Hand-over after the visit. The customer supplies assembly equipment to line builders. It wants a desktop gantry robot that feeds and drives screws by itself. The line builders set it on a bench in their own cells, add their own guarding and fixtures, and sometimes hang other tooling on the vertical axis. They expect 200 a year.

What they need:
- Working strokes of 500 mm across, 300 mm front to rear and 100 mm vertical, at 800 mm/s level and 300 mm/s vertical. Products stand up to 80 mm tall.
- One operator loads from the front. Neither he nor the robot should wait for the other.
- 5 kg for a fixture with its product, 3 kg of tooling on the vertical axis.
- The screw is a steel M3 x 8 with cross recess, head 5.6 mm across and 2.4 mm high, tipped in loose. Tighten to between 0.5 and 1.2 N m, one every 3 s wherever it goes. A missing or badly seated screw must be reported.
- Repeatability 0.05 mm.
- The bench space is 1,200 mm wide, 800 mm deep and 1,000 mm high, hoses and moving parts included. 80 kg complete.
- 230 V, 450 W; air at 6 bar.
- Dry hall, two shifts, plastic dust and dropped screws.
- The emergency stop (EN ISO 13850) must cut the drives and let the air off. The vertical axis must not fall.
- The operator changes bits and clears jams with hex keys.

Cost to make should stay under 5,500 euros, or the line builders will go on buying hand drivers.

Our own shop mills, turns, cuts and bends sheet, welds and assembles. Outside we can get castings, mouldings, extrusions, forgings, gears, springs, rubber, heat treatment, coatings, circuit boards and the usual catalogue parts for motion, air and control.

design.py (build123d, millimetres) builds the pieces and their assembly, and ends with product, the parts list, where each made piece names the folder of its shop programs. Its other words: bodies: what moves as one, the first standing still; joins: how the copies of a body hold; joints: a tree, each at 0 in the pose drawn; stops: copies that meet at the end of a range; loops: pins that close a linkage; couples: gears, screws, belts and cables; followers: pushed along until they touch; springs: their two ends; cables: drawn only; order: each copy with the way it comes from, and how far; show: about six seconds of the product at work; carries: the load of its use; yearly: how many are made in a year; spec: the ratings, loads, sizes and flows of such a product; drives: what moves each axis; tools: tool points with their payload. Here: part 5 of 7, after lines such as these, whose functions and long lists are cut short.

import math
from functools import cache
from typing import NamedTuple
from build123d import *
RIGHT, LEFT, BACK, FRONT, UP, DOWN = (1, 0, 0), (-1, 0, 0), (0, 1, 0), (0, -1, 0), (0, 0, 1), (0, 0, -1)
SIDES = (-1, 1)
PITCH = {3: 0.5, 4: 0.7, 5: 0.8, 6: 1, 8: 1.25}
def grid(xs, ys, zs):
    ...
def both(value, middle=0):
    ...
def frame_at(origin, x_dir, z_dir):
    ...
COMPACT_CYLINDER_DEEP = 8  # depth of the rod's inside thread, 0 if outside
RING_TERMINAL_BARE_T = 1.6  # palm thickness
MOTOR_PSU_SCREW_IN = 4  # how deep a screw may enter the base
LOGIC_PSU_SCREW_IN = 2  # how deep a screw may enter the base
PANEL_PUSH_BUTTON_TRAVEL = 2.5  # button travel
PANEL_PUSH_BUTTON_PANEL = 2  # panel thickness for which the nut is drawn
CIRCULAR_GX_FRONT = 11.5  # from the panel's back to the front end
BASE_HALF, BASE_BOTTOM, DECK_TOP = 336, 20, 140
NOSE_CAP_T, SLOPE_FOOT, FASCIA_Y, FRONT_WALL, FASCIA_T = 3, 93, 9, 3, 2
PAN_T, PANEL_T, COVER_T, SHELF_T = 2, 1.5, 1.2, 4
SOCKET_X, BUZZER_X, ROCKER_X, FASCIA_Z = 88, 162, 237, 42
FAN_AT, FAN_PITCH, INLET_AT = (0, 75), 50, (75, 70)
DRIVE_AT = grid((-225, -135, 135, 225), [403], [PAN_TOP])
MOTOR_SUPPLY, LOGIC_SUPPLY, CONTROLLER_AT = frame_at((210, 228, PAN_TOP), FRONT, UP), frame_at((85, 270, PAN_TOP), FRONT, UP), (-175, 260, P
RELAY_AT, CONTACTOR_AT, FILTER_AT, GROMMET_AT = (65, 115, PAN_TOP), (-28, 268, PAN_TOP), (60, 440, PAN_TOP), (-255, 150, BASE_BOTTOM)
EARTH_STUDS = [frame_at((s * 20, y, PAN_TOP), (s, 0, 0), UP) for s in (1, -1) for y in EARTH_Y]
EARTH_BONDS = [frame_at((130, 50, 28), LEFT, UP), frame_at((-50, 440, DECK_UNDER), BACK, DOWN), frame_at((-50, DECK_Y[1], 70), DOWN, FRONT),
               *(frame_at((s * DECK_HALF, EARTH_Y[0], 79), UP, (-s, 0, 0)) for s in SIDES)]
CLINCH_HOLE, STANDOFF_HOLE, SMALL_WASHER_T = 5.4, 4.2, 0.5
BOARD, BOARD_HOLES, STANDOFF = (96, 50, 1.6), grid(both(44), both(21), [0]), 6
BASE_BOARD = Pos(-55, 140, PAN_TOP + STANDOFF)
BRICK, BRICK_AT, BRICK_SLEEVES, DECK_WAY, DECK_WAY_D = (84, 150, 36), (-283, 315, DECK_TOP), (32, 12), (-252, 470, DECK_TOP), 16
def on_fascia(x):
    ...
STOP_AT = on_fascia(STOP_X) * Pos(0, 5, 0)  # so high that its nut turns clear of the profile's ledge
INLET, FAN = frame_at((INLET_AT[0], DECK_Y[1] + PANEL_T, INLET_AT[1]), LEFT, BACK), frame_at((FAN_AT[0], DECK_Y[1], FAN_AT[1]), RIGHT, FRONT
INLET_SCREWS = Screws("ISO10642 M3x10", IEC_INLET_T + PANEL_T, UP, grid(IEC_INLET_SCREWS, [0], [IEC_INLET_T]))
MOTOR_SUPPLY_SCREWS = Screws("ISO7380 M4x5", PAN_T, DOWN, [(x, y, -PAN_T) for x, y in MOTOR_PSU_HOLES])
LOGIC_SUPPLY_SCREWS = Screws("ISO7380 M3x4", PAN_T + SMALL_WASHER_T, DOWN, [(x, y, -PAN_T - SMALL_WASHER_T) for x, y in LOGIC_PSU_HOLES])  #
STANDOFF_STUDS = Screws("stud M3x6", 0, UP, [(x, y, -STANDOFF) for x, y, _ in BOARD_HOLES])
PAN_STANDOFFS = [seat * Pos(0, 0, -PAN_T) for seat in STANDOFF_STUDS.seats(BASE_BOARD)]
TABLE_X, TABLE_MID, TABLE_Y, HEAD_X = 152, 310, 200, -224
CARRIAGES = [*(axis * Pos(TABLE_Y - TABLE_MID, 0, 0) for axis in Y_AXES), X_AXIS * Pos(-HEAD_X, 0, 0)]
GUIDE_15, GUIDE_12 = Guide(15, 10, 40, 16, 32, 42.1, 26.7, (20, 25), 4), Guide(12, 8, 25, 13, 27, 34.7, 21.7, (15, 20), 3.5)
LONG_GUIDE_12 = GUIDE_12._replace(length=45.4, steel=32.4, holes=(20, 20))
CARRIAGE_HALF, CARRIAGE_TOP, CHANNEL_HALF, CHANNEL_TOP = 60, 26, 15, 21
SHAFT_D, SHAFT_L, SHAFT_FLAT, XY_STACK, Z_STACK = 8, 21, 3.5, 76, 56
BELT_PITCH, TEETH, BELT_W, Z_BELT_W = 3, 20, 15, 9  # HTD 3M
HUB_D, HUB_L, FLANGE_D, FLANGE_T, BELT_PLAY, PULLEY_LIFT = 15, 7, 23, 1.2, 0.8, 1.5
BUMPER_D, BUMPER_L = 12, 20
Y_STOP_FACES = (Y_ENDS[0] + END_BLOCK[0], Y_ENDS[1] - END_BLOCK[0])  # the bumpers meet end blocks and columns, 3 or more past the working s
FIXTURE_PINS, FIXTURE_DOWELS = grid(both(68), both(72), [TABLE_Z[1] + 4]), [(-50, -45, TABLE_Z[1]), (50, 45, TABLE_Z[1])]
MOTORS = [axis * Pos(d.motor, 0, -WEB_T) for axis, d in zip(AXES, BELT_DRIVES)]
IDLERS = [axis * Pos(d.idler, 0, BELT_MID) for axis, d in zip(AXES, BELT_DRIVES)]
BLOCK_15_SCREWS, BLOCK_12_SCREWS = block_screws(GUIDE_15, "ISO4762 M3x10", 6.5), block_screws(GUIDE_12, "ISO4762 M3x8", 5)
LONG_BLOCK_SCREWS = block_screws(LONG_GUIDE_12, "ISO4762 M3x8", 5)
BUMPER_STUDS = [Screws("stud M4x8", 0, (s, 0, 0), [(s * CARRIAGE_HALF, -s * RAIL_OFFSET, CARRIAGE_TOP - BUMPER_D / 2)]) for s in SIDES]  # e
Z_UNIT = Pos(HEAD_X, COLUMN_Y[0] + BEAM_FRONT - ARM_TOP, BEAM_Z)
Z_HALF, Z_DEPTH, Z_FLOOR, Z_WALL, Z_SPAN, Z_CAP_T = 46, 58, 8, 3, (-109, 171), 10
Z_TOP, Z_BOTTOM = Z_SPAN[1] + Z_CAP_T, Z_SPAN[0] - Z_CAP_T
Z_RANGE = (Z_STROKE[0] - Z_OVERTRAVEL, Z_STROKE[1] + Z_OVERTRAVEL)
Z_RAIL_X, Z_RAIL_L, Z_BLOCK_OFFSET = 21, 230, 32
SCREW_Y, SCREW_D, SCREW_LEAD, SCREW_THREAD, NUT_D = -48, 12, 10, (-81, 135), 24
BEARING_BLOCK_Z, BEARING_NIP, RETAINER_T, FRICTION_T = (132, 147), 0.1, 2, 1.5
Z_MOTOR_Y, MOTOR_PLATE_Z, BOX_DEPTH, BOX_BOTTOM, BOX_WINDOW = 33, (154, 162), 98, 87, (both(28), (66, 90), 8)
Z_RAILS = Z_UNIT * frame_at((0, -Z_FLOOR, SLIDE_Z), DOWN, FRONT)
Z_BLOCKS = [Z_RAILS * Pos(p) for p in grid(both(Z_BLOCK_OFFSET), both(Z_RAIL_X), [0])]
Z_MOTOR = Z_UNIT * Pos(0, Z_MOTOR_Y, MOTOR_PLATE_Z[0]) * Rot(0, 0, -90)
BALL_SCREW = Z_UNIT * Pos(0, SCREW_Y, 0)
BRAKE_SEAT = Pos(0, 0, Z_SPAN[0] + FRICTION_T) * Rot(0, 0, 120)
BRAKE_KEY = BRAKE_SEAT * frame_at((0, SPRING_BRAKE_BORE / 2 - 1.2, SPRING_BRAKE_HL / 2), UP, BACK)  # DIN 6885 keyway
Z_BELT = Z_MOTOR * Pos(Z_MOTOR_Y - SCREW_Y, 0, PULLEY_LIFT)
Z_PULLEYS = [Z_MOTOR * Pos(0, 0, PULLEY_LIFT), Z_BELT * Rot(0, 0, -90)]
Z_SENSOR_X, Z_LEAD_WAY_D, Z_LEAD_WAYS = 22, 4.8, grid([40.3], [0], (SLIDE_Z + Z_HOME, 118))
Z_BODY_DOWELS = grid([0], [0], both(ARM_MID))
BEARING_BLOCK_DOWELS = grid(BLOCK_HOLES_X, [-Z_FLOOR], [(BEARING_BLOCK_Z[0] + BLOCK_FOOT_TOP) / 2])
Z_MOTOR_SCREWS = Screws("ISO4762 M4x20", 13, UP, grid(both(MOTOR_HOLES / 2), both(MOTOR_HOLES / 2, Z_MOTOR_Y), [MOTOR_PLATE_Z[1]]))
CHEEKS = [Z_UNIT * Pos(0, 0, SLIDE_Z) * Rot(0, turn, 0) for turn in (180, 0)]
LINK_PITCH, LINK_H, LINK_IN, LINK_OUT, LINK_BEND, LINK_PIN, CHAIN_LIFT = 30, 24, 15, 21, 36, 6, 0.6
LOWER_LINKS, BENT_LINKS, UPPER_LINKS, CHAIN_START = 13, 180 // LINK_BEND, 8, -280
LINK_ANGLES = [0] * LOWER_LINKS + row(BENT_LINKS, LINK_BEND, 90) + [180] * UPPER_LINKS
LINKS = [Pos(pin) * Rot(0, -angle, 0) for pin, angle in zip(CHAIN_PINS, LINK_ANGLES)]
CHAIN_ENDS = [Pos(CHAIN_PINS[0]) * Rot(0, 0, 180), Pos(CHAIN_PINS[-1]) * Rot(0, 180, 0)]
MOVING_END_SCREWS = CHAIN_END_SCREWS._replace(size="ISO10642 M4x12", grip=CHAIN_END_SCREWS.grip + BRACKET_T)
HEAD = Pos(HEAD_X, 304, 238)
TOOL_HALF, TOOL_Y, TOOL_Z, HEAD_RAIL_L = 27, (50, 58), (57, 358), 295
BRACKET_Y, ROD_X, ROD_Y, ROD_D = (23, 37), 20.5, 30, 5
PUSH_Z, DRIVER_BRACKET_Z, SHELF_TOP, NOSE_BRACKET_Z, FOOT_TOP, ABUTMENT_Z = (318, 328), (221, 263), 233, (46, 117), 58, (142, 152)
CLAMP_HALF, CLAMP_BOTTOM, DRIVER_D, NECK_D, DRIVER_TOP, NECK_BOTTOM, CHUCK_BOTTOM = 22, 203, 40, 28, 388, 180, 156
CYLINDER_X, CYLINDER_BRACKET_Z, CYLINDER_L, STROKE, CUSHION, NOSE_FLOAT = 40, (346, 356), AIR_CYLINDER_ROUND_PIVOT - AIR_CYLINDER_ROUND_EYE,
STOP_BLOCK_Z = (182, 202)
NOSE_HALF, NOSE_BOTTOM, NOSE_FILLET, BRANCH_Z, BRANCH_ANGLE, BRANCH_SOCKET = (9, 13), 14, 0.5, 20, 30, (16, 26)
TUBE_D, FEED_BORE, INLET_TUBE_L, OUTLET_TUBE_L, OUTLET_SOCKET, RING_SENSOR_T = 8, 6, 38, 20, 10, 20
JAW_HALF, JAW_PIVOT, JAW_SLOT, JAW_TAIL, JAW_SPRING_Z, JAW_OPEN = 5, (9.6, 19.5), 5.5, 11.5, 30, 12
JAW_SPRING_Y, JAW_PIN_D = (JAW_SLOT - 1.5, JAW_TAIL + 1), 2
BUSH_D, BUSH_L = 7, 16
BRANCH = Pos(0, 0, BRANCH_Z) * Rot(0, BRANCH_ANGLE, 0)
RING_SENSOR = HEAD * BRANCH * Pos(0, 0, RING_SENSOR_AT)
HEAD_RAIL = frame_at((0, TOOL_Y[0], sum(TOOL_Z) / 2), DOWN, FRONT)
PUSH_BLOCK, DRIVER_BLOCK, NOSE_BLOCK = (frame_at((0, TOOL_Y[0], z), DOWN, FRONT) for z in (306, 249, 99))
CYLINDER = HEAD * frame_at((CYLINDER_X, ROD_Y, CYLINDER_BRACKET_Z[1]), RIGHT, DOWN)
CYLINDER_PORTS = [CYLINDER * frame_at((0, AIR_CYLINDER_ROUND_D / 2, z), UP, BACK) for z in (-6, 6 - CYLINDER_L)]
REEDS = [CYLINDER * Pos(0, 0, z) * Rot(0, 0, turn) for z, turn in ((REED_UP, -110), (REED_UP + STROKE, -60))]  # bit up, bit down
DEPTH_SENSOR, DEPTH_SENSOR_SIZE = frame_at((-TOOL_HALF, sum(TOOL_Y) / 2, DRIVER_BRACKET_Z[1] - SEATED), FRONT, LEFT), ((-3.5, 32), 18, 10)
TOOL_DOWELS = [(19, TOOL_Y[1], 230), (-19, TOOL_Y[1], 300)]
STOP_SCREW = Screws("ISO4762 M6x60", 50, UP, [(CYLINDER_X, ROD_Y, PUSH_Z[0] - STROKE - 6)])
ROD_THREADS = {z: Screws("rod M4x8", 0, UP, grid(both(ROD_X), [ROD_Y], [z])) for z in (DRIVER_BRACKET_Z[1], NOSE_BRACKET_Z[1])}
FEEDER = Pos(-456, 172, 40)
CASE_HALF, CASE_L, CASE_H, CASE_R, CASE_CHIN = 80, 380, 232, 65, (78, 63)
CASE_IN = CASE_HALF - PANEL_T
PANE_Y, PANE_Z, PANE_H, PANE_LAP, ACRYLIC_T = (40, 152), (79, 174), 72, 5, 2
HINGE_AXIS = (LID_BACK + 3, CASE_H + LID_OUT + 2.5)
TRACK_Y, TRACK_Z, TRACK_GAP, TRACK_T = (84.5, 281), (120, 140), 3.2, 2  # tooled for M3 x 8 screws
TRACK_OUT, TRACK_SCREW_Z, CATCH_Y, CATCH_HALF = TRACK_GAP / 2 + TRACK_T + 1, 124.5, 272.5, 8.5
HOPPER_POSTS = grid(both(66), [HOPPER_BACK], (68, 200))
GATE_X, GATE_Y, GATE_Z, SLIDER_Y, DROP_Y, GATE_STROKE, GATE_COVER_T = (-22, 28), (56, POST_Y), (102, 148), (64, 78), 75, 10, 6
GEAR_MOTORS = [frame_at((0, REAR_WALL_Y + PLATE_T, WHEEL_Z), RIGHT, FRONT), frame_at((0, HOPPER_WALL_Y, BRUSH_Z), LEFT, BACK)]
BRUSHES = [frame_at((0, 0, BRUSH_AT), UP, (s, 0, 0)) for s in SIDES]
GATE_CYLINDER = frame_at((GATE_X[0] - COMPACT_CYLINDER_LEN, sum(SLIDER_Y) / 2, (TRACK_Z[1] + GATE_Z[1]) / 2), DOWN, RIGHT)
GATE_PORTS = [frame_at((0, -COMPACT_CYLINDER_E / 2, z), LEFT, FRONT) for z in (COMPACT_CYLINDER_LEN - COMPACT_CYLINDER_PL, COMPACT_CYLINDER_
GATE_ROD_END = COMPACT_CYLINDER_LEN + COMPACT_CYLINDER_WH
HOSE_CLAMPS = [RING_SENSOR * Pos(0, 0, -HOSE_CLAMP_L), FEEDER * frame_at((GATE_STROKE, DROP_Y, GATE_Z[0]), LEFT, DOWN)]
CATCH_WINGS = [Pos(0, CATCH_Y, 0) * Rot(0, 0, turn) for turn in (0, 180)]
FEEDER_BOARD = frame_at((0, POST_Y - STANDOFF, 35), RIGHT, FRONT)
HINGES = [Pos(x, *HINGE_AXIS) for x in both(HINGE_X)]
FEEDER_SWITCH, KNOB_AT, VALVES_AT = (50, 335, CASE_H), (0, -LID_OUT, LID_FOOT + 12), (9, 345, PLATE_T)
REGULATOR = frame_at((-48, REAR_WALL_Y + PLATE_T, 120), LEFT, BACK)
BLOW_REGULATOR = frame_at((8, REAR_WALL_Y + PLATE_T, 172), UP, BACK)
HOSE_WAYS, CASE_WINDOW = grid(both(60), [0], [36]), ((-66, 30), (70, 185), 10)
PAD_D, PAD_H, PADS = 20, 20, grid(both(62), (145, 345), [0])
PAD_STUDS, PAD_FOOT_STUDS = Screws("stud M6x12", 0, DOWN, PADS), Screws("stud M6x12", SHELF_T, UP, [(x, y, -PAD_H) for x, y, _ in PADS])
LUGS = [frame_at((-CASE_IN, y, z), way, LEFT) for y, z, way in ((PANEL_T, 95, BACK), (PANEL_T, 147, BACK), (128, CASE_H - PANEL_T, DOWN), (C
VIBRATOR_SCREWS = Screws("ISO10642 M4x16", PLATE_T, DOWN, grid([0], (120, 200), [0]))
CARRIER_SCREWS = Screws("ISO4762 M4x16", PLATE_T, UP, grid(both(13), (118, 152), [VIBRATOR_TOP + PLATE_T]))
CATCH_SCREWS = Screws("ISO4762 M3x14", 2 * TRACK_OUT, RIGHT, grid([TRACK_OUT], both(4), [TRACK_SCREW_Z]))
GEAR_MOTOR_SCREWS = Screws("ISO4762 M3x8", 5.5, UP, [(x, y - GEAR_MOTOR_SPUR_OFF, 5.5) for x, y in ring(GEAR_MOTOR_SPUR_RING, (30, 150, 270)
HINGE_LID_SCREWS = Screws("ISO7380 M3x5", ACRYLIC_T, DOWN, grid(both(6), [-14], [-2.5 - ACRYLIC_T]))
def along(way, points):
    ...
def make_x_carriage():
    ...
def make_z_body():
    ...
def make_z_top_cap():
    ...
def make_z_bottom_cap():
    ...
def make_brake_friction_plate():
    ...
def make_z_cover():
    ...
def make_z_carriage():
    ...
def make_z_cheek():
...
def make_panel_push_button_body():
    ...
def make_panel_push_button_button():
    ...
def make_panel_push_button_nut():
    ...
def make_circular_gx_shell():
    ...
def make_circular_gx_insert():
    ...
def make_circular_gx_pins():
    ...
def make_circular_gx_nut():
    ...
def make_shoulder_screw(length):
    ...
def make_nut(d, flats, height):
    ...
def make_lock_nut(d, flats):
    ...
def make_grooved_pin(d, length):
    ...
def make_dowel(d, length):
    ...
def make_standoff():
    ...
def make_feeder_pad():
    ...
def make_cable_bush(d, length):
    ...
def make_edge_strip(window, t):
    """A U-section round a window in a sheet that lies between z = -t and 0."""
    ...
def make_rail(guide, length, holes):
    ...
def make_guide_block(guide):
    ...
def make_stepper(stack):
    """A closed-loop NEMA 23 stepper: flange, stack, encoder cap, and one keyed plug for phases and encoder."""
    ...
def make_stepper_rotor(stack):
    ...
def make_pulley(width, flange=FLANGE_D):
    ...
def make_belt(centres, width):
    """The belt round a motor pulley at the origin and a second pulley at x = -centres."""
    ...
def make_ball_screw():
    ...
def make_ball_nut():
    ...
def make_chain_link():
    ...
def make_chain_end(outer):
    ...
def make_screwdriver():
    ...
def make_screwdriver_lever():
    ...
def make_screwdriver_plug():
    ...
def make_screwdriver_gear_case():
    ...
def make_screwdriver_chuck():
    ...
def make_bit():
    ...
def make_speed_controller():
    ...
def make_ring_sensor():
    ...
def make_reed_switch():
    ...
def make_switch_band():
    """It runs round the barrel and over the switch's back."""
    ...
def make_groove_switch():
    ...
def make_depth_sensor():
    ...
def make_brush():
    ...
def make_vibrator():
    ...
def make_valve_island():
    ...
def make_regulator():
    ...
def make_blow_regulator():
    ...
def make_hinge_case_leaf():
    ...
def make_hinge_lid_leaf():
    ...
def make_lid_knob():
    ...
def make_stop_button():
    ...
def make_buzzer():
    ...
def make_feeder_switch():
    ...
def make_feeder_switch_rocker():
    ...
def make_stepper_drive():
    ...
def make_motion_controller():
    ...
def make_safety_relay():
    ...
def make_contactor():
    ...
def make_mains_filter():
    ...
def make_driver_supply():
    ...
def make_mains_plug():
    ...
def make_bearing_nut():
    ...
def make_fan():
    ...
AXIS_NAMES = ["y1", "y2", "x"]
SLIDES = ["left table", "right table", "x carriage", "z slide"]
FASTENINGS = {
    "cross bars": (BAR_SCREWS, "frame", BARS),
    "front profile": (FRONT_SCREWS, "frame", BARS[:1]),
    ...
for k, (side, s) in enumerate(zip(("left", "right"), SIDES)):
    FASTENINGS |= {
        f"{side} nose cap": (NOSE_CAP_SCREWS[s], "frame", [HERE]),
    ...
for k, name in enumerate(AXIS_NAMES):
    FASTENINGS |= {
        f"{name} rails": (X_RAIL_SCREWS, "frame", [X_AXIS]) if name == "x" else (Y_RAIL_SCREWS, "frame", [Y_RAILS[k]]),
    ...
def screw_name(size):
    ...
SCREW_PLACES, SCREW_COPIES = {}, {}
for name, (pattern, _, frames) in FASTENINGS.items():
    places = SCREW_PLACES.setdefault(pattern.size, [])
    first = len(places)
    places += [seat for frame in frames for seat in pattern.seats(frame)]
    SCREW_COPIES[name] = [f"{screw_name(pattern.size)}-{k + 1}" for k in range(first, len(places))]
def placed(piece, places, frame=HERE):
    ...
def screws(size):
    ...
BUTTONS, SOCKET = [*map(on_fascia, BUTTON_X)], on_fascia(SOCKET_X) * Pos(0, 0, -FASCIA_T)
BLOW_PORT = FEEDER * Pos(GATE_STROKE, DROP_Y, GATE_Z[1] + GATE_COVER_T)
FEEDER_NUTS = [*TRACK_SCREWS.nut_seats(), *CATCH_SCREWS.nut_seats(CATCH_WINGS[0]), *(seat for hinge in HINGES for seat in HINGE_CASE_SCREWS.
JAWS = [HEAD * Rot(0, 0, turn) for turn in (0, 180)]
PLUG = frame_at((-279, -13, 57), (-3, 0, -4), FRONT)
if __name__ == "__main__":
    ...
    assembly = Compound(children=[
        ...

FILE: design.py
        *placed(make_dowel(6, 16), [carriage * Pos(p) * Pos(0, 0, -10) for carriage in CARRIAGES[:2] for p in FIXTURE_DOWELS]),  # Fixture dowel
        *placed(make_grooved_pin(5, 16), [carriage * Pos(p) for carriage in CARRIAGES[:2] for p in FIXTURE_PINS]),  # Fixture pin
        CARRIAGES[2] * make_x_carriage(),  # X carriage-1

        *placed(make_dowel(3, 14), [place * Pos(0, 0, -7) for place in along(FRONT, Z_BODY_DOWELS)], Z_UNIT),  # Z body dowel
        Z_UNIT * make_z_body(),  # Z body-1
        *placed(make_cable_bush(Z_LEAD_WAY_D, Z_FLOOR), along(BACK, Z_LEAD_WAYS), Z_UNIT),  # Lead grommet
        Z_UNIT * make_z_top_cap(),  # Z top cap-1
        Z_UNIT * make_z_bottom_cap(),  # Z bottom cap-1
        Z_UNIT * make_z_cover(),  # Z cover-1
        *placed(make_rail(GUIDE_12, Z_RAIL_L, 9), grid([0], both(Z_RAIL_X), [0]), Z_RAILS),  # Z rail
        *placed(make_guide_block(GUIDE_12), [*Z_BLOCKS, HEAD * PUSH_BLOCK, HEAD * DRIVER_BLOCK]),  # Small guide block
        HEAD * NOSE_BLOCK * make_guide_block(LONG_GUIDE_12),  # Long guide block-1
        Z_UNIT * make_z_carriage(),  # Z carriage-1
        *placed(make_z_cheek(), CHEEKS),  # Z cheek
        BALL_SCREW * make_ball_screw(),  # Ball screw-1
        BALL_SCREW * make_ball_nut(),  # Ball nut-1
        Z_UNIT * make_bearing_block(),  # Bearing block-1
        *placed(make_dowel(4, 14), [place * Pos(0, 0, -7) for place in along(FRONT, BEARING_BLOCK_DOWELS)], Z_UNIT),  # Bearing block dowel
        *placed(sleeve(13.8, 10, 6), grid([0], [0], (SCREW_THREAD[1], SCREW_THREAD[1] + 6)), BALL_SCREW),  # Thrust bearing inner ring
        *placed(sleeve(22, 13.9, 6), grid([0], [0], (SCREW_THREAD[1], SCREW_THREAD[1] + 6)), BALL_SCREW),  # Thrust bearing outer ring
        BALL_SCREW * make_bearing_retainer(),  # Bearing retainer-1
        BALL_SCREW * Pos(0, 0, BEARING_BLOCK_Z[1]) * make_bearing_nut(),  # Bearing nut-1
        BALL_SCREW * Pos(0, 0, Z_SPAN[0] - 6) * sleeve(10.2, 6, 6),  # Foot bearing inner ring-1
        BALL_SCREW * Pos(0, 0, Z_SPAN[0] - 6) * sleeve(19, 10.3, 6),  # Foot bearing outer ring-1
        BALL_SCREW * BRAKE_SEAT * make_brake_friction_plate(),  # Brake friction plate-1
        BALL_SCREW * BRAKE_SEAT * make_spring_brake_body(),  # Brake-1
        BALL_SCREW * BRAKE_SEAT * make_spring_brake_plate(),  # Brake armature-1
        BALL_SCREW * BRAKE_SEAT * make_spring_brake_leads(),  # Brake leads-1
        BALL_SCREW * BRAKE_SEAT * make_spring_brake_rotor(),  # Brake disc-1
        BALL_SCREW * BRAKE_KEY * make_parallel_key_key(),  # Brake key-1
        Z_UNIT * make_z_motor_plate(),  # Z motor plate-1
        Z_MOTOR * make_stepper(Z_STACK),  # Z motor-1
        Z_MOTOR * make_stepper_rotor(Z_STACK),  # Z motor rotor-1
        *placed(make_lock_nut(4, 7), Z_MOTOR_SCREWS.nut_seats(Z_UNIT) + MOVING_END_SCREWS.nut_seats(CHAIN_ENDS[1])),  # Lock nut M4
        Z_PULLEYS[0] * make_pulley(Z_BELT_W),  # Z pulley-1
        Z_PULLEYS[1] * make_pulley(Z_BELT_W, flange=HUB_D),  # Z plain pulley-1
        Z_BELT * Pos(0, 0, HUB_L + FLANGE_T + BELT_PLAY + Z_BELT_W / 2) * make_belt(Z_MOTOR_Y - SCREW_Y, Z_BELT_W),  # Z belt-1
        Z_UNIT * make_z_motor_box(),  # Z motor box-1
        Z_UNIT * Pos(0, 0, Z_TOP) * make_edge_strip(BOX_WINDOW, COVER_T),  # Box edge strip-1
        Z_UNIT * make_chain_bracket(),  # Chain bracket-1
        CHAIN_ENDS[0] * make_chain_end(outer=True),  # Chain fixed end-1
        CHAIN_ENDS[1] * make_chain_end(outer=False),  # Chain moving end-1
        *placed(make_chain_link(), LINKS),  # Chain link

        HEAD * make_front_plate(),  # Front plate-1
        HEAD * make_tool_plate(),  # Tool plate-1
        *placed(make_dowel(5, 16), [place * Pos(0, 0, -8) for place in along(FRONT, TOOL_DOWELS)], HEAD),  # Tool plate dowel
        HEAD * HEAD_RAIL * make_rail(GUIDE_12, HEAD_RAIL_L, 12),  # Head rail-1
        HEAD * make_cylinder_bracket(),  # Cylinder bracket-1
        CYLINDER * make_air_cylinder_round_body(),  # Stroke cylinder-1
        CYLINDER * make_air_cylinder_round_rod(),  # Stroke piston-1
        CYLINDER * Pos(0, 0, 10) * Rot(0, 0, 30) * make_nut(16, 22, 6),  # Cylinder nut-1
        *placed(make_reed_switch(), REEDS),  # Reed switch
        *placed(make_switch_band(), REEDS),  # Switch band
        HEAD * DEPTH_SENSOR * make_depth_sensor(),  # Depth sensor-1
        *placed(make_speed_controller(), [*CYLINDER_PORTS, *(FEEDER * GATE_CYLINDER * port for port in GATE_PORTS)]),  # Flow control elbow
        HEAD * make_stop_block(),  # Stop block-1
        *placed(make_nut(6, 10, 3), grid([CYLINDER_X], [ROD_Y], (STOP_BLOCK_Z[1], PUSH_Z[1])), HEAD),  # Thin nut M6
        HEAD * make_push_bar(),  # Push bar-1
        HEAD * make_driver_bracket(),  # Driver bracket-1
        HEAD * make_driver_clamp(),  # Driver clamp-1
        *placed(make_shoulder_screw(PUSH_Z[1] - DRIVER_BRACKET_Z[1]), ROD_THREADS[DRIVER_BRACKET_Z[1]].points, HEAD),  # Cushion rod
        *placed(make_cushion_spring(), ROD_THREADS[DRIVER_BRACKET_Z[1]].points, HEAD),  # Cushion spring
        HEAD * make_screwdriver(),  # Screwdriver-1
        HEAD * make_screwdriver_lever(),  # Screwdriver lever-1
        HEAD * make_screwdriver_plug(),  # Screwdriver plug-1
        HEAD * make_screwdriver_gear_case(),  # Screwdriver gear case-1
        HEAD * make_screwdriver_chuck(),  # Screwdriver chuck-1
        HEAD * make_bit(),  # Bit-1
        HEAD * make_spring_abutment(),  # Spring abutment-1
        *placed(make_shoulder_screw(ABUTMENT_Z[1] - NOSE_BRACKET_Z[1]), ROD_THREADS[NOSE_BRACKET_Z[1]].points, HEAD),  # Nose rod
        *placed(make_nose_spring(), ROD_THREADS[NOSE_BRACKET_Z[1]].points, HEAD),  # Nose spring
        HEAD * make_nose_bracket(),  # Nose bracket-1
        HEAD * Pos(0, 0, FOOT_TOP - BUSH_L) * make_bit_bush(),  # Bit bush-1
        HEAD * make_nose(),  # Nose-1
        *placed(make_jaw(), JAWS),  # Jaw
        *placed(make_dowel(JAW_PIN_D, 2 * NOSE_HALF[0]), [jaw * along(RIGHT, [(-NOSE_HALF[0], *JAW_PIVOT)])[0] for jaw in JAWS]),  # Jaw pin
        *placed(make_jaw_spring(), [jaw * along(BACK, [(0, JAW_SPRING_Y[0], JAW_SPRING_Z)])[0] for jaw in JAWS]),  # Jaw spring
        HEAD * BRANCH * Pos(0, 0, BRANCH_SOCKET[0]) * make_inlet_tube(),  # Inlet tube-1
        *placed(make_hose_clamp(), HOSE_CLAMPS),  # Hose clamp
        RING_SENSOR * make_ring_sensor(),  # Ring sensor-1

        FEEDER * make_feeder_floor(),  # Feeder floor-1
        *placed(make_feeder_pad(), PADS, FEEDER),  # Feeder pad
        *placed(make_lock_nut(6, 10), PAD_FOOT_STUDS.nut_seats(FEEDER)),  # Lock nut M6
        FEEDER * make_feeder_shell(),  # Feeder shell-1
        *placed(make_case_lug(), LUGS, FEEDER),  # Case lug
        FEEDER * frame_at((0, CASE_L - PANEL_T, 0), RIGHT, FRONT) * make_edge_strip(CASE_WINDOW, PANEL_T),  # Case edge strip-1
        FEEDER * make_feeder_left_side(),  # Feeder left side-1
        FEEDER * make_feeder_right_side(),  # Feeder right side-1
        *placed(make_feeder_pane(), grid([-CASE_IN], [0], PANE_Z), FEEDER),  # Feeder pane
        FEEDER * make_feeder_lid(),  # Feeder lid-1
        *placed(make_hinge_case_leaf(), HINGES, FEEDER),  # Hinge case leaf
        *placed(make_hinge_lid_leaf(), HINGES, FEEDER),  # Hinge lid leaf
        FEEDER * along(FRONT, [KNOB_AT])[0] * make_lid_knob(),  # Lid knob-1
        FEEDER * Pos(FEEDER_SWITCH) * make_feeder_switch(),  # Feeder switch-1
        FEEDER * Pos(FEEDER_SWITCH) * make_feeder_switch_rocker(),  # Feeder switch rocker-1
        FEEDER * make_escapement_post(),  # Escapement post-1
        FEEDER * make_hopper_wall(),  # Hopper wall-1
        FEEDER * make_wheel_wall(),  # Wheel wall-1
        FEEDER * make_hopper(),  # Hopper-1
        FEEDER * make_hopper_back(),  # Hopper back-1
        *placed(make_hexagon_standoff_standoff(), along(BACK, HOPPER_POSTS), FEEDER),  # Hopper post
        *placed(make_gear_motor_spur_motor(), GEAR_MOTORS, FEEDER),  # Gear motor
        *placed(make_gear_motor_spur_shaft(), GEAR_MOTORS, FEEDER),  # Gear motor shaft
        FEEDER * GEAR_MOTORS[0] * make_lifting_wheel(),  # Lifting wheel-1
        FEEDER * GEAR_MOTORS[1] * make_brush_hub(),  # Brush hub-1
        *placed(make_brush(), BRUSHES, FEEDER * GEAR_MOTORS[1]),  # Brush
        FEEDER * make_vibrator(),  # Vibrator-1
        FEEDER * make_track_carrier(),  # Track carrier-1
        *placed(make_track_plate(), grid(both((TRACK_GAP + TRACK_T) / 2), [0], [0]), FEEDER),  # Track plate
        FEEDER * make_hold_down_strip(),  # Hold down strip-1
        *placed(make_track_spacer(), [seat * Pos(0, 0, -TRACK_OUT - TRACK_GAP / 2) for seat in CATCH_SCREWS.seats(CATCH_WINGS[0])], FEEDER),  # Track spacer
        *placed(make_catch_wing(), CATCH_WINGS, FEEDER),  # Catch wing
        *placed(make_lock_nut(3, 5.5), [*(FEEDER * seat for seat in FEEDER_NUTS), *INLET_SCREWS.nut_seats(INLET)]),  # Lock nut M3
        FEEDER * make_escapement_body(),  # Escapement body-1
        FEEDER * make_escapement_slider(),  # Escapement slider-1
        FEEDER * make_escapement_cover(),  # Escapement cover-1
        FEEDER * GATE_CYLINDER * make_compact_cylinder_body(),  # Escapement cylinder-1
        FEEDER * GATE_CYLINDER * make_compact_cylinder_rod(),  # Escapement piston-1
        FEEDER * GATE_CYLINDER * make_groove_switch(),  # Escapement switch-1
        BLOW_PORT * make_push_in_fitting_body(),  # Blow fitting-1
        BLOW_PORT * make_push_in_fitting_collar(),  # Blow fitting collar-1
        FEEDER * Pos(GATE_STROKE, DROP_Y, GATE_Z[0] + OUTLET_SOCKET - OUTLET_TUBE_L) * make_outlet_tube(),  # Outlet tube-1
        FEEDER * Pos(VALVES_AT) * make_valve_island(),  # Valve island-1
        FEEDER * REGULATOR * make_regulator(),  # Air regulator-1
        FEEDER * BLOW_REGULATOR * make_blow_regulator(),  # Blow regulator-1

        *placed(make_output_board(), [BASE_BOARD, FEEDER * FEEDER_BOARD]),  # Output board
        *placed(make_standoff(), STANDOFF_STUDS.seats(FEEDER * FEEDER_BOARD)),  # Standoff
        *placed(sleeve(STANDOFF_HOLE, 3, PAN_T + STANDOFF), PAN_STANDOFFS),  # Clinch standoff
        *placed(make_stepper_drive(), DRIVE_AT),  # Stepper drive
        Pos(CONTROLLER_AT) * make_motion_controller(),  # Motion controller-1
        MOTOR_SUPPLY * make_motor_psu_supply(),  # Motor supply-1
        MOTOR_SUPPLY * make_motor_psu_terminal_cover(),  # Motor supply cover-1
        LOGIC_SUPPLY * make_logic_psu_supply(),  # Logic supply-1
        LOGIC_SUPPLY * make_logic_psu_terminal_cover(),  # Logic supply cover-1
        *placed(sleeve(7, 3.2, SMALL_WASHER_T), LOGIC_SUPPLY_SCREWS.points, LOGIC_SUPPLY),  # Washer M3
        Pos(RELAY_AT) * make_safety_relay(),  # Safety relay-1
        Pos(CONTACTOR_AT) * make_contactor(),  # Contactor-1
        Pos(FILTER_AT) * make_mains_filter(),  # Mains filter-1
        *placed(make_ring_terminal_bare_lug(), EARTH_STUDS + EARTH_BONDS),  # Earth lug
        *placed(make_spring_washer_washer(), [lug * Pos(0, 0, RING_TERMINAL_BARE_T) for lug in EARTH_STUDS + EARTH_BONDS]),  # Spring washer M4
        along(DOWN, [GROMMET_AT])[0] * make_rubber_grommet_grommet(),  # Grommet-1
        FAN * make_fan(),  # Fan-1
        INLET * make_iec_inlet_inlet(),  # Mains inlet-1
        on_fascia(ROCKER_X) * make_lit_rocker_switch_housing(),  # Mains switch-1
        on_fascia(ROCKER_X) * make_lit_rocker_switch_rocker(),  # Mains switch rocker-1
        *placed(make_panel_push_button_body(), BUTTONS),  # Push button
        *placed(make_panel_push_button_button(), BUTTONS),  # Push button cap
        *placed(make_panel_push_button_nut(), [button * Pos(0, 0, PANEL_PUSH_BUTTON_PANEL - FASCIA_T) for button in BUTTONS]),  # Push button nut
        SOCKET * make_circular_gx_shell(),  # Pendant socket-1
        SOCKET * make_circular_gx_insert(),  # Pendant socket insert-1
        SOCKET * make_circular_gx_pins(),  # Pendant socket pins-1
        SOCKET * make_circular_gx_nut(),  # Pendant socket nut-1
        on_fascia(BUZZER_X) * make_buzzer(),  # Buzzer-1

        on_fascia(BUZZER_X) * Pos(0, 0, -FASCIA_T - 2.5) * make_nut(16, 19, 2.5),  # Panel nut M16-1
        STOP_AT * make_stop_button(),  # Emergency stop-1
        STOP_AT * Pos(0, 0, -FASCIA_T - 2.5) * make_nut(22, 26, 2.5),  # Panel nut M22-1
        Pos(BRICK_AT) * make_driver_supply(),  # Driver supply-1
        PLUG * make_mains_plug(),  # Mains plug-1

        *screws("ISO10642 M3x10"),  # Countersunk screw M3x10
        *screws("ISO10642 M4x10"),  # Countersunk screw M4x10
        *screws("ISO10642 M4x12"),  # Countersunk screw M4x12
        *screws("ISO10642 M4x16"),  # Countersunk screw M4x16
        *screws("ISO4026 M3x4"),  # Set screw M3x4
        *screws("ISO4026 M3x6"),  # Set screw M3x6
        *screws("ISO4026 M3x12"),  # Set screw M3x12
        *screws("ISO4762 M3x8"),  # Cap screw M3x8
        *screws("ISO4762 M3x10"),  # Cap screw M3x10
        *screws("ISO4762 M3x12"),  # Cap screw M3x12
        *screws("ISO4762 M3x14"),  # Cap screw M3x14
        *screws("ISO4762 M3x16"),  # Cap screw M3x16
        *screws("ISO4762 M3x25"),  # Cap screw M3x25
        *screws("ISO4762 M3x50"),  # Cap screw M3x50
        *screws("ISO4762 M4x10"),  # Cap screw M4x10
        *screws("ISO4762 M4x12"),  # Cap screw M4x12
        *screws("ISO4762 M4x16"),  # Cap screw M4x16
        *screws("ISO4762 M4x20"),  # Cap screw M4x20
        *screws("ISO4762 M4x25"),  # Cap screw M4x25
        *screws("ISO4762 M4x35"),  # Cap screw M4x35
        *screws("ISO4762 M4x45"),  # Cap screw M4x45
        *screws("ISO4762 M5x12"),  # Cap screw M5x12
        *screws("ISO4762 M5x20"),  # Cap screw M5x20
        *screws("ISO4762 M5x25"),  # Cap screw M5x25
        *screws("ISO4762 M5x30"),  # Cap screw M5x30
        *screws("ISO4762 M6x16"),  # Cap screw M6x16
        *screws("ISO4762 M6x20"),  # Cap screw M6x20
        *screws("ISO4762 M6x60"),  # Cap screw M6x60
        *screws("ISO4762 M8x20"),  # Cap screw M8x20
        *screws("ISO7380 M3x4"),  # Button screw M3x4
        *screws("ISO7380 M3x5"),  # Button screw M3x5
        *screws("ISO7380 M3x6"),  # Button screw M3x6
        *screws("ISO7380 M3x8"),  # Button screw M3x8
        *screws("ISO7380 M3x10"),  # Button screw M3x10
        *screws("ISO7380 M3x12"),  # Button screw M3x12
        *screws("ISO7380 M3x35"),  # Button screw M3x35
        *screws("ISO7380 M4x5"),  # Button screw M4x5
        *screws("ISO7380 M4x8"),  # Button screw M4x8
        *screws("ISO7380 M4x10"),  # Button screw M4x10
        *screws("ISO7380 M4x35"),  # Button screw M4x35
        *screws("ISO7380 M4x45"),  # Button screw M4x45
    ])


# ---- The product
def copies(name, first, last=None):
    return [f"{name}-{k}" for k in range(first, (last or first) + 1)]


def ones(*names):
    return [f"{name}-1" for name in names]


def made(material, finish, *names):
    return {name: {"folder": name.lower().replace(" ", "_"), "material": material, "finish": finish} for name in names}


def bought(what, material, finish, grams=None, threads=(), **more):
    return {"bought": what, "material": material, "finish": finish, **({"grams": grams} if grams else {}), **({"threads": list(threads)} if threads else {}), **more}


def thread(d, start, end, male=False, pitch=None):
    start, end = (list(p) if isinstance(p, (tuple, Vector)) else [0, 0, p] for p in (start, end))
    return {"male": male, "d": d, "pitch": pitch or PITCH[d], "from": start, "to": end}


def threads_for(pattern, depth):
    return [thread(pattern.d, *((seat * Pos(0, 0, -pattern.grip - z)).position for z in (0, depth))) for seat in pattern.seats()]


WHITE, ANODISED = "#ecedee paint", "aluminium"
XY_MOTOR = "closed-loop NEMA 23 stepper motor 56 x 76, 1.9 N m, 4 A, with 1000-line encoder"
Z_STEPPER = "closed-loop NEMA 23 stepper motor 56 x 56, 1.2 N m, 3 A, with 1000-line encoder"
SCREW_SET = "ball screw and nut 12 x 10, thread 218 long, 3.9 kN"
BRAKE = "spring-applied brake 0.5 N m, 24 V, bore 6, 46 x 25"
DRIVER = "electric screwdriver: 30 V 60 W motor, two planetary stages, clutch 0.4 to 1.8 N m, 1000 rpm"
PEN_CYLINDER = "round air cylinder 16 x 100, magnetic piston, 121 N at 6 bar"
SHORT_CYLINDER = "compact air cylinder 12 x 10, inside thread M3"
REED_SET = "cylinder reed switch, 24 V, with its band clip for a 16 mm cylinder"
GEAR_MOTOR = "gear motor 37 mm, 24 V, 35 rpm, 0.7 N m"
MAINS_SWITCH = "lit rocker switch 32 x 25, cut-out 30.2 x 22.2, 2-pole, 16 A, 230 V"
SMALL_SWITCH = "rocker switch 21 x 15, cut-out 19.2 x 13, 1-pole, 6 A"
HINGE = "offset torque hinge 20 mm, 0.1 N m"
FOOT = "rubber foot 38 x 20, screw hole M6, 36 kg"
FITTING = "push-in pneumatic fitting M5, 4 mm tube, straight, 10 bar"
BUTTON = "panel push button 16 mm, momentary, flush, 3 A"
GX_SOCKET = "GX aviation connector, 16 mm panel socket, 8 pins, 125 V, 5 A"
SUPPLY_36 = "enclosed power supply 36 V 350 W, 9.7 A, 215 x 115 x 30"
SUPPLY_24 = "enclosed power supply 24 V 108 W, 4.5 A, 129 x 97 x 30"
THRUST_BEARING = "angular contact ball bearing 7900, 10 x 22 x 6"
PULLEY_THREAD = [thread(3, (0, HUB_D / 2, HUB_L / 2), (0, SHAFT_D / 2, HUB_L / 2))]

PIECES = {
    **made("aluminium 6063-T6", WHITE, "Front profile", "Left side profile", "Right side profile", "Left column", "Right column", "Beam", "Beam cover", "Z body"),
    **made("aluminium 6061-T6", WHITE, "Deck", "Z top cap", "Z bottom cap"),
    **made("aluminium 5052-H32", WHITE, "Nose cap", "Left column cap", "Right column cap"),
    **made("steel DC01", WHITE, "Apron", "Bottom panel", "Rear panel", "Beam back cover", "Motor hood", "Y cover", "Z cover", "Z motor box", "Chain bracket",
           "Feeder shell", "Feeder left side", "Feeder right side", "Case lug"),
    **made("mild steel S235", WHITE, "Feeder shelf"),
    **made("aluminium 6061-T6", ANODISED, "Cross bar", "Idler fork", "Belt anchor", "Y end block", "Y saddle", "Table", "X carriage", "Z carriage", "Z cheek",
           "Bearing block", "Z motor plate", "Front plate", "Tool plate", "Cylinder bracket", "Stop block", "Push bar", "Driver bracket", "Spring abutment",
           "Nose bracket", "Feeder floor", "Escapement post", "Hopper wall", "Wheel wall", "Track carrier", "Brush hub", "Escapement cover", "Hose clamp"),
    **made("aluminium 6061-T6", "black anodised aluminium", "Driver clamp"),
    **made("stainless steel 304", "stainless steel", "Belt clamp", "Home flag", "Bearing retainer", "Hopper", "Hopper back", "Hold down strip", "Catch wing", "Inlet tube", "Outlet tube"),
    **made("stainless steel 303", "stainless steel", "Idler spacer", "Track spacer", "Stop post"),
    **made("stainless steel 420", "stainless steel", "Track plate", "Brake friction plate"),
    **made("tool steel O1", "bright steel", "Nose", "Jaw"),
    **made("alloy steel 42CrMo4", "blackened steel", "Escapement body"),
    **made("phosphor bronze", "bronze", "Bit bush", "Escapement slider"),
    **made("spring steel", "blackened steel", "Cushion spring", "Nose spring", "Jaw spring"),
    **made("phenolic laminate", "#e8930c plastic", "Fixture"),
    **made("acetal (POM)", "white plastic", "Lifting wheel"),
    **made("acrylic", "#101114 plastic", "Feeder lid"),
    **made("acrylic", "#1f78d1 plastic", "Feeder pane"),
    **made("FR4", "green plastic", "Output board"),
    **made("stainless steel 303", "stainless steel", "Long stop post"),
    **{screw_name(size): {"bought": size, "finish": "stainless steel"} for size in SCREW_PLACES},
    **{name: {"bought": size} for name, size in {
        "Beam dowel": "ISO2338 4x14", "Z body dowel": "ISO2338 3x14", "Tool plate dowel": "ISO2338 5x16", "Fixture dowel": "ISO2338 6x16", "Idler pin": "ISO2338 5x28",
        "Column dowel": "ISO2338 6x16", "Table dowel": "ISO2338 4x14", "Bearing block dowel": "ISO2338 4x14", "Rail pin": "ISO2338 4x10", "Jaw pin": "ISO2338 2x18", "Lock nut M6": "ISO7040 M6",
        "Lock nut M3": "ISO10511 M3", "Lock nut M4": "ISO10511 M4", "Thin nut M6": "ISO4035 M6", "Washer M3": "ISO7089 M3", "Clinch nut": "CLINCH M4", "Clinch standoff": "STANDOFF M3x8",
        "Idler bearing inner ring": "BEARING 685", "Idler bearing outer ring": "BEARING 685",
        "Foot bearing inner ring": "BEARING 626", "Foot bearing outer ring": "BEARING 626"}.items()},
    "Thrust bearing inner ring": bought(THRUST_BEARING, "bearing steel", "ground steel", 3),
    "Thrust bearing outer ring": bought(THRUST_BEARING, "bearing steel", "ground steel", 6),
    "Cushion rod": bought("low-head shoulder screw 5 x 65, M4", "stainless steel", "stainless steel", None, [thread(4, -1.5, -8, True)]),
    "Nose rod": bought("low-head shoulder screw 5 x 35, M4", "stainless steel", "stainless steel", None, [thread(4, -1.5, -8, True)]),
    "Fork washer": bought("heavy washer M4, 4.3 x 12 x 1.6, DIN 7349", "steel", "zinc steel"),
    "Idler shim": bought("shim ring 5 x 7 x 0.5", "steel", "steel"),
    "Fixture pin": bought("grooved pin 5 x 16, half-length grooves, ISO 8745", "stainless steel", "stainless steel"),
    "Spring washer M4": bought("spring washer M4, 4.1 x 7.6 x 0.9, DIN 127 B", "spring steel", "zinc steel"),
    "Foot": bought(FOOT, "rubber", "black rubber", 22),
    "Foot washer": bought(FOOT, "zinc steel", "zinc steel", 1),
    "Feeder pad": bought("rubber buffer mount 20 x 20 M6, two studs 12 mm", "rubber", "black rubber", 20,
                         [thread(6, 0, PAD_STUDS.length, True), thread(6, -PAD_H, -PAD_H - PAD_STUDS.length, True)]),
    "Bumper": bought("polyurethane bumper 12 x 20, 90 Shore A, on a steel plate with an M4 stud", "TPU", "black rubber", 5, [thread(4, 0, -BUMPER_STUDS[0].length, True)]),
    "Buffer": bought("polyurethane ring 18 x 10 x 8, 90 Shore A", "TPU", "black rubber"),
    "Grommet": bought("rubber grommet for a 25 mm hole, 25 x 19, 2 mm panel", "rubber", "black rubber", 3, flexible=True),
    "Large hole plug": bought("ribbed hole plug 14", "LDPE", "#dcdddf plastic"),
    "Small hole plug": bought("ribbed hole plug 11", "LDPE", "#dcdddf plastic"),
    "Duct grommet": bought("ribbed sleeve grommet 30 x 36", "LDPE", "black plastic"),
    "Column grommet": bought("ribbed sleeve grommet 30 x 6", "LDPE", "black plastic"),
    "Sensor grommet": bought("ribbed sleeve grommet 5.5 x 12", "LDPE", "black plastic"),
    **{f"{name} edge strip": bought(f"grommet strip for 1 to 2 mm sheet, {length} long", "rubber", "black rubber", flexible=True) for name, length in (("Cap", 120), ("Box", 146), ("Case", 405))},
    "Deck grommet": bought("ribbed sleeve grommet 16 x 12", "LDPE", "black plastic"),
    "Lead grommet": bought("ribbed sleeve grommet 4.8 x 8", "LDPE", "black plastic"),
    "Hose clip": bought("self-adhesive tie mount 22 x 22 with its tie", "PA6", "white plastic"),
    "Y rail": bought("profile rail miniature 15, 470 long", "bearing steel", "ground steel", 498),
    "X rail": bought("profile rail miniature 15, 645 long", "bearing steel", "ground steel", 684),
    "Z rail": bought("profile rail miniature 12, 230 long", "bearing steel", "ground steel", 150),
    "Head rail": bought("profile rail miniature 12, 295 long", "bearing steel", "ground steel", 192),
    "Large guide block": bought("profile rail carriage miniature 15, standard, 4.61 kN", "bearing steel", "ground steel", 59, threads_for(BLOCK_15_SCREWS, GUIDE_15.thread)),
    "Small guide block": bought("profile rail carriage miniature 12, standard, 2.84 kN", "bearing steel", "ground steel", 34, threads_for(BLOCK_12_SCREWS, GUIDE_12.thread)),
    "Long guide block": bought("profile rail carriage miniature 12, long, 3.72 kN, 36 N m", "bearing steel", "ground steel", 54, threads_for(LONG_BLOCK_SCREWS, GUIDE_12.thread)),
    "Axis motor": bought(XY_MOTOR, "laminated steel", "black paint", 830),
    "Axis motor rotor": bought(XY_MOTOR, "steel", "ground steel", 370),
    "Z motor": bought(Z_STEPPER, "laminated steel", "black paint", 600),
    "Z motor rotor": bought(Z_STEPPER, "steel", "ground steel", 240),
    "Drive pulley": bought("timing pulley HTD 3M, 20 teeth, 15 mm belt, bore 8", "aluminium 6061", ANODISED, None, PULLEY_THREAD),
    "Z pulley": bought("timing pulley HTD 3M, 20 teeth, 9 mm belt, bore 8", "aluminium 6061", ANODISED, None, PULLEY_THREAD),
    "Z plain pulley": bought("timing pulley HTD 3M, 20 teeth, 9 mm belt, bore 8, without flanges", "aluminium 6061", ANODISED, None, PULLEY_THREAD),
    "Idler pulley": bought("toothed idler pulley HTD 3M, 20 teeth, 15 mm belt, for two 685", "aluminium 6061", ANODISED),
    # The X and Y belts are cut from the roll, and their two ends meet in the anchor; they are drawn endless
    "Y belt": bought("timing belt HTD 3M, 15 wide, steel cords, 930 long", "rubber", "black rubber", 38, flexible=True),
    "X belt": bought("timing belt HTD 3M, 15 wide, steel cords, 1260 long", "rubber", "black rubber", 52, flexible=True),
    "Z belt": bought("timing belt HTD 3M, 9 wide, 222 long", "rubber", "black rubber", 5, flexible=True),
    "Ball screw": bought(SCREW_SET, "bearing steel", "bright steel", 215, [thread(10, BEARING_BLOCK_Z[1] - 1, MOTOR_PLATE_Z[0], True, 1)]),
    "Ball nut": bought(SCREW_SET, "bearing steel", "grey steel", 137),
    "Bearing nut": bought("self-locking bearing nut M10x1", "steel", "blackened steel", None, [thread(10, 0, 6, pitch=1)]),
    "Brake": bought(BRAKE, "mild steel S235", "zinc steel", 148),
    "Brake armature": bought(BRAKE, "mild steel S235", "nitrided grey steel", 29),
    "Brake leads": bought(BRAKE, "copper wire in silicone", "red silicone", 0.2),
    "Brake disc": bought(BRAKE, "steel hub, aluminium disc with linings", "black linings", 13),
    "Brake key": bought("parallel key DIN6885 A 2 x 2 x 8, steel C45", "steel C45", "bright steel", 0.24),
    "Home sensor": bought("slotted photoelectric sensor 5 mm, 24 V, 15 mA", "PBT", "black plastic", 4),
    "Chain link": bought("drag chain link 18 x 30, pitch 30, R48", "PA6-GF30", "black plastic"),
    "Chain fixed end": bought("drag chain end 18 x 30, with holes", "PA6-GF30", "black plastic"),
    "Chain moving end": bought("drag chain end 18 x 30, with pins", "PA6-GF30", "black plastic"),
    "Screwdriver": bought(DRIVER, "ABS", "#a9bff0 plastic", 400),
    "Screwdriver lever": bought(DRIVER, "ABS", "black plastic", 5),
    "Screwdriver plug": bought(DRIVER, "PVC", "black plastic", 20),
    "Screwdriver gear case": bought(DRIVER, "steel", "nickel steel", 170),
    "Screwdriver chuck": bought(DRIVER, "steel", "blackened steel", 70),
    "Bit": bought("cross-recess bit PH1, 4 x 120, 1/4 inch hexagon", "tool steel", "grey steel"),
    "Stroke cylinder": bought(PEN_CYLINDER, "stainless steel 304", "stainless steel", 92,
                              [thread(16, 0, 17, True, 1.5), *(thread(5, (0, 10, z), (0, 5, z)) for z in (-6, 6 - CYLINDER_L))]),
    "Stroke piston": bought(PEN_CYLINDER, "stainless steel", "chrome", 44, [thread(6, 22, 38, True)]),
    "Cylinder nut": bought("hex lock nut M16x1.5, 22 across flats, 6 high", "steel", "zinc steel", None, [thread(16, 0, 6, pitch=1.5)]),
    "Flow control elbow": bought("push-in flow control elbow M5, 4 mm tube, 10 bar", "brass", "black plastic", 8, [thread(5, -4, 0, True)]),
    "Blow fitting": bought(FITTING, "brass", "nickel", 7.6, [thread(5, 0, -4, True)]),
    "Blow fitting collar": bought(FITTING, "pom", "black plastic", 0.14),
    "Ring sensor": bought("inductive ring sensor for 8 mm hose, 24 V, 15 mA", "PBT", "#f57c14 plastic", 45),
    "Reed switch": bought(REED_SET, "PBT", "black plastic", 6),
    "Switch band": bought(REED_SET, "stainless spring steel 301", "blackened steel", flexible=True),
    "Escapement switch": bought("cylinder reed switch with a clip for a T-groove, 24 V", "PBT", "black plastic", 3),
    "Depth sensor": bought("flat inductive proximity sensor, 5 mm, 24 V, 15 mA", "PBT", "light grey plastic", 15),
    "Gear motor": bought(GEAR_MOTOR, "steel", "zinc steel", 163, threads_for(GEAR_MOTOR_SCREWS, 3)),
    "Gear motor shaft": bought(GEAR_MOTOR, "steel", "ground steel", 7),
    "Brush": bought("nylon bristle brush 20 mm on a 4 mm shank", "PA6", "black plastic"),
    "Vibrator": bought("linear vibrator 24 V 10 W, with built-in oscillator", "steel", "grey paint", 1100, threads_for(VIBRATOR_SCREWS, 10) + threads_for(CARRIER_SCREWS, 10)),
    "Escapement cylinder": bought(SHORT_CYLINDER, "aluminium", ANODISED, 80, [thread(5, port.position, (port * Pos(0, 0, -4.5)).position) for port in GATE_PORTS]),
    "Escapement piston": bought(SHORT_CYLINDER, "stainless steel", "stainless steel", 7.8, [thread(3, GATE_ROD_END, GATE_ROD_END - COMPACT_CYLINDER_DEEP)]),
    "Valve island": bought("pneumatic solenoid valves on a manifold: a 3/2 dump valve in its inlet, one 3/2 and two 5/2, 24 V 2.5 W each", "aluminium", ANODISED, 520),
    "Air regulator": bought("miniature air filter regulator 0.5 to 7 bar, with gauge and shut-off sleeve, 8 mm push-in inlet", "aluminium", "dark grey paint", 190),
    "Blow regulator": bought("miniature air regulator 0.5 to 4 bar, with a needle valve, 4 mm push-in ports", "aluminium", "dark grey paint", 60),
    "Hinge case leaf": bought(HINGE, "zinc", "chrome"),
    "Hinge lid leaf": bought(HINGE, "zinc", "chrome", None, threads_for(HINGE_LID_SCREWS, 3)),
    "Lid knob": bought("miniature knob 10 mm, M3", "brass", "chrome", None, [thread(3, 0, 5.5)]),
    "Hopper post": bought("hexagon standoff M3 x 40, female-female, 5.5 across flats, brass", "brass", "brass", None, [thread(3, 0, 8), thread(3, 40, 32)]),
    "Standoff": bought("hexagon standoff M3 x 6, male-female, 5.5 across flats, brass", "brass", "brass", None, [thread(3, STANDOFF, 1.2), thread(3, 0, -6, True)]),
    "Feeder switch": bought(SMALL_SWITCH, "PA6", "black plastic", 4),
    "Feeder switch rocker": bought(SMALL_SWITCH, "PC", "red plastic", 1),
    "Mains switch": bought(MAINS_SWITCH, "PA6", "black plastic", 12),
    "Mains switch rocker": bought(MAINS_SWITCH, "PC", "#b0141c plastic", 2),
    "Mains inlet": bought("IEC appliance inlet C14, 10 A, with fuse, screw flange M3", "PA6", "black plastic", 18),
    "Push button": bought(BUTTON, "stainless steel 304", "stainless steel", 13.7, [thread(16, 0, -15, True, 1)]),
    "Push button cap": bought(BUTTON, "stainless steel 304", "stainless steel", 2.3),
    "Push button nut": bought(BUTTON, "nickel brass", "nickel", 2.4, [thread(16, -2, -5, pitch=1)]),
    "Pendant socket": bought(GX_SOCKET, "zinc alloy, nickel plated", "nickel", 9.6, [thread(16, 0, CIRCULAR_GX_FRONT, True, 1)]),
    "Pendant socket insert": bought(GX_SOCKET, "phenolic", "black plastic", 1.2),
    "Pendant socket pins": bought(GX_SOCKET, "brass, silver plated", "brass", 0.9),
    "Pendant socket nut": bought(GX_SOCKET, "brass, nickel plated", "nickel", 1.4, [thread(16, 2, 4, pitch=1)]),
    "Buzzer": bought("panel buzzer 16 mm, 24 V, 20 mA", "PA6", "black plastic", 10, [thread(16, -15, 0, True, 1)]),
    "Emergency stop": bought("emergency stop button 22 mm, 33 mm head, twist release, 2 NC", "PA6", "red plastic", 45, [thread(22, -16, 0, True, 1)]),
    "Panel nut M16": bought("hex lock nut M16x1, 19 across flats, 2.5 high", "brass", "nickel", None, [thread(16, 0, 2.5, pitch=1)]),
    "Panel nut M22": bought("hex lock nut M22x1, 26 across flats, 2.5 high", "brass", "nickel", None, [thread(22, 0, 2.5, pitch=1)]),
    "Stepper drive": bought("closed-loop stepper driver 24 to 50 V, 5.6 A peak", "aluminium", "black paint", 280),
    "Motion controller": bought("four-axis motion controller with isolated inputs, 24 V 8 W", "steel", "dark grey paint", 450),
    "Safety relay": bought("safety relay, two channels, 24 V coil, two prompt contacts and one delayed by 0.5 s, 6 A each, signal output, manual reset", "PA6", "yellow plastic", 220),
    "Contactor": bought("miniature contactor, four poles of 9 A and a mirror contact, 24 V 3 W coil", "PA6", "light grey plastic", 230),
    "Mains filter": bought("mains filter 250 V 6 A", "steel", "zinc steel", 140),
    "Motor supply": bought(SUPPLY_36, "aluminium", ANODISED, 760, threads_for(MOTOR_SUPPLY_SCREWS, MOTOR_PSU_SCREW_IN)),
    "Motor supply cover": bought(SUPPLY_36, "pc", "clear", 2.6),
    "Logic supply": bought(SUPPLY_24, "aluminium", ANODISED, 340, threads_for(LOGIC_SUPPLY_SCREWS, LOGIC_PSU_SCREW_IN)),
    "Logic supply cover": bought(SUPPLY_24, "pc", "clear", 2),
    "Fan": bought("axial fan 60 x 60 x 25, 24 V, 38 m3/h, with M4 inserts", "PBT", "black plastic", 60,
                  [thread(4, (x, y, 0), (x, y, 10)) for x, y, _ in grid(both(FAN_PITCH / 2), both(FAN_PITCH / 2), [0])]),
    "Earth lug": bought("bare ring terminal 2.5 mm2, M4", "copper, tinned", "tin", 1.2),
    "Driver supply": bought("screwdriver power supply 110 to 230 V to 30 V, 75 W, with fuse, start input and torque-reached output", "ABS", "black plastic", 450),
    "Mains plug": bought("moulded angled mains plug, two blades, 10 A", "PVC", "black plastic", 30),
}
PIECES["Driver bracket"]["threads"] = threads_for(ROD_THREADS[DRIVER_BRACKET_Z[1]], 9.5)
PIECES["Stop block"]["threads"] = threads_for(STOP_SCREW, STOP_BLOCK_Z[1] - STOP_BLOCK_Z[0])
PIECES["Nose bracket"]["threads"] = threads_for(ROD_THREADS[NOSE_BRACKET_Z[1]], 9.5)

BELTS = ["Y belt-1", "Y belt-2", "X belt-1"]
CARRIAGE_COPIES = ["Y saddle-1", "Y saddle-2", "X carriage-1"]
POST_COPIES = ones("Stop post", "Long stop post")
SCREWDRIVER = ones("Screwdriver", "Screwdriver lever", "Screwdriver plug", "Screwdriver gear case")
RESTING_LINKS = LOWER_LINKS - 2  # these never leave the beam
MOVING_LINKS = range(RESTING_LINKS + 1, len(LINKS) + 1)


def link_body(k):
    return f"link {k}" if k in MOVING_LINKS else "frame"


BODIES = {
    "frame": ["Deck-1"],
    **{SLIDES[k]: [CARRIAGE_COPIES[k], *copies("Large guide block", 4 * k + 1, 4 * k + 4), *(f"{name}-{k + 1}" for name in ("Belt anchor", "Belt clamp", "Home flag")),
                   *copies("Bumper", 2 * k + 1, 2 * k + 2)] for k in range(3)},
    **{f"{name} rotor": [f"Axis motor rotor-{k + 1}", f"Drive pulley-{k + 1}"] for k, name in enumerate(AXIS_NAMES)},
    **{f"{name} idler": [f"Idler pulley-{k + 1}", *copies("Idler bearing outer ring", 2 * k + 1, 2 * k + 2)] for k, name in enumerate(AXIS_NAMES)},
    "z slide": [*ones("Z carriage", "Ball nut", "Front plate", "Tool plate", "Head rail", "Cylinder bracket", "Stroke cylinder", "Cylinder nut", "Stop block",
                      "Thin nut M6", "Spring abutment", "Depth sensor"), "Home flag-4", *copies("Small guide block", 1, 4), *copies("Z cheek", 1, 2),
                *copies("Tool plate dowel", 1, 2), *copies("Flow control elbow", 1, 2), *copies("Reed switch", 1, 2), *copies("Switch band", 1, 2)],
    "z rotor": ["Z motor rotor-1", "Z pulley-1"],
    "z screw": [*ones("Ball screw", "Bearing nut", "Foot bearing inner ring", "Brake disc", "Brake key", "Z plain pulley"), *copies("Thrust bearing inner ring", 1, 2)],
    "push bar": ["Push bar-1", "Small guide block-5", "Stroke piston-1", "Thin nut M6-2"],
    "driver": ["Driver bracket-1", "Small guide block-6", "Driver clamp-1", *SCREWDRIVER, *copies("Cushion rod", 1, 2), *copies("Cushion spring", 1, 2)],
    "spindle": ["Screwdriver chuck-1", "Bit-1"],
    "nose": [*ones("Nose bracket", "Nose", "Bit bush", "Inlet tube", "Hose clamp", "Ring sensor", "Long guide block"),
             *(copy for name in ("Nose rod", "Nose spring", "Jaw pin", "Jaw spring") for copy in copies(name, 1, 2))],
    "rear jaw": ["Jaw-1"],
    "front jaw": ["Jaw-2"],
    "wheel": ["Gear motor shaft-1", "Lifting wheel-1"],
    "brush": ["Gear motor shaft-2", "Brush hub-1", *copies("Brush", 1, 2)],
    "slider": ["Escapement slider-1", "Escapement piston-1"],
    "lid": ["Feeder lid-1", "Lid knob-1", *copies("Hinge lid leaf", 1, 2)],
    **{f"button {k}": copies("Push button cap", k) for k in range(1, 5)},
    **{link_body(k): copies("Chain link", k) for k in MOVING_LINKS},
}
for k in range(2):
    BODIES[SLIDES[k]] += [f"Table-{k + 1}", f"Fixture-{k + 1}", *copies("Fixture dowel", 2 * k + 1, 2 * k + 2), *copies("Fixture pin", 4 * k + 1, 4 * k + 4),
                          *copies("Table dowel", 2 * k + 1, 2 * k + 2)]
BODIES["x carriage"] += [*ones("Z body", "Z top cap", "Z bottom cap", "Z cover", "Bearing block", "Bearing retainer", "Foot bearing outer ring", "Brake", "Z motor plate",
                               "Brake armature", "Brake leads", "Brake friction plate", "Z motor", "Z belt", "Z motor box", "Chain bracket", "Chain moving end", "Box edge strip"),
                         "Home sensor-4", *POST_COPIES, *copies("Buffer", 1, 2), *copies("Bearing block dowel", 1, 2),
                         *copies("Z body dowel", 1, 2), *copies("Lead grommet", 1, 2), *copies("Z rail", 1, 2), *copies("Thrust bearing outer ring", 1, 2), *copies("Lock nut M4", 1, 6)]
for name, (_, body, _) in FASTENINGS.items():
    BODIES[body] += SCREW_COPIES[name]


def point(frame, p=(0, 0, 0)):
    return [round(v, 3) for v in (frame * Pos(p)).position]


def heading(frame, way):
    return [round(v, 4) for v in (frame * Pos(way)).position - frame.position]


def joint(name, kind, on, moves, frame, way=UP, **more):
    return {"name": name, "type": kind, "on": on, "moves": moves, "at": point(frame), "axis": heading(frame, way), **more}


# From stop to stop; the controller keeps to the working strokes of 300, 300, 500 and 100 inside them.
BUMPER_REACH = CARRIAGE_HALF + BUMPER_L
RANGES = [*[[face - s * BUMPER_REACH + TABLE_MID - TABLE_Y for s, face in zip(SIDES, Y_STOP_FACES)]] * 2, both(BASE_HALF - BUMPER_REACH, -HEAD_X), Z_RANGE]
FORWARD = [1, 1, -1]  # whether an axis counts toward its motor
JOINTS = [
    *(joint(name, "slide", "frame", SLIDES[k], CARRIAGES[k], (FORWARD[k], 0, 0), range=RANGES[k]) for k, name in enumerate(AXIS_NAMES)),
    joint("z", "slide", "x carriage", "z slide", Z_RAILS, LEFT, range=Z_RANGE),
    joint("stroke", "slide", "z slide", "push bar", HEAD * PUSH_BLOCK, RIGHT, range=(0, STROKE)),
    joint("cushion", "slide", "push bar", "driver", HEAD * DRIVER_BLOCK, LEFT, range=(0, CUSHION)),
    joint("spindle", "hinge", "driver", "spindle", HEAD * Pos(0, 0, NECK_BOTTOM), DOWN),
    joint("nose float", "slide", "z slide", "nose", HEAD * NOSE_BLOCK, LEFT, range=(0, NOSE_FLOAT)),
    *(joint(name, "hinge", "nose", name, jaw * Pos(0, *JAW_PIVOT), RIGHT, range=(0, JAW_OPEN)) for name, jaw in zip(("rear jaw", "front jaw"), JAWS)),
    *(joint(f"{name} rotor", "hinge", "frame", f"{name} rotor", MOTORS[k]) for k, name in enumerate(AXIS_NAMES)),
    *(joint(f"{name} idler", "hinge", "frame", f"{name} idler", IDLERS[k]) for k, name in enumerate(AXIS_NAMES)),
    joint("z screw", "hinge", "x carriage", "z screw", BALL_SCREW * Pos(0, 0, SCREW_THREAD[1])),
    joint("z rotor", "hinge", "x carriage", "z rotor", Z_MOTOR),
    joint("wheel", "hinge", "frame", "wheel", FEEDER * GEAR_MOTORS[0]),
    joint("brush", "hinge", "frame", "brush", FEEDER * GEAR_MOTORS[1]),
    joint("escapement", "slide", "frame", "slider", FEEDER * GATE_CYLINDER, range=(0, GATE_STROKE)),
    joint("lid", "hinge", "frame", "lid", FEEDER * Pos(0, *HINGE_AXIS), LEFT, range=(0, 100), holds_by=["Hinge case leaf-1", "Hinge lid leaf-1"]),
    *(joint(f"button {k + 1}", "slide", "frame", f"button {k + 1}", place, DOWN, range=(0, PANEL_PUSH_BUTTON_TRAVEL), holds_by="hand") for k, place in enumerate(BUTTONS)),
    *(joint(link_body(k), "hinge", link_body(k - 1), link_body(k), LINKS[k - 1], FRONT, limp=True,
            range=[LINK_ANGLES[k - 2] - LINK_ANGLES[k - 1] + bend for bend in (0, LINK_BEND)]) for k in MOVING_LINKS),
]
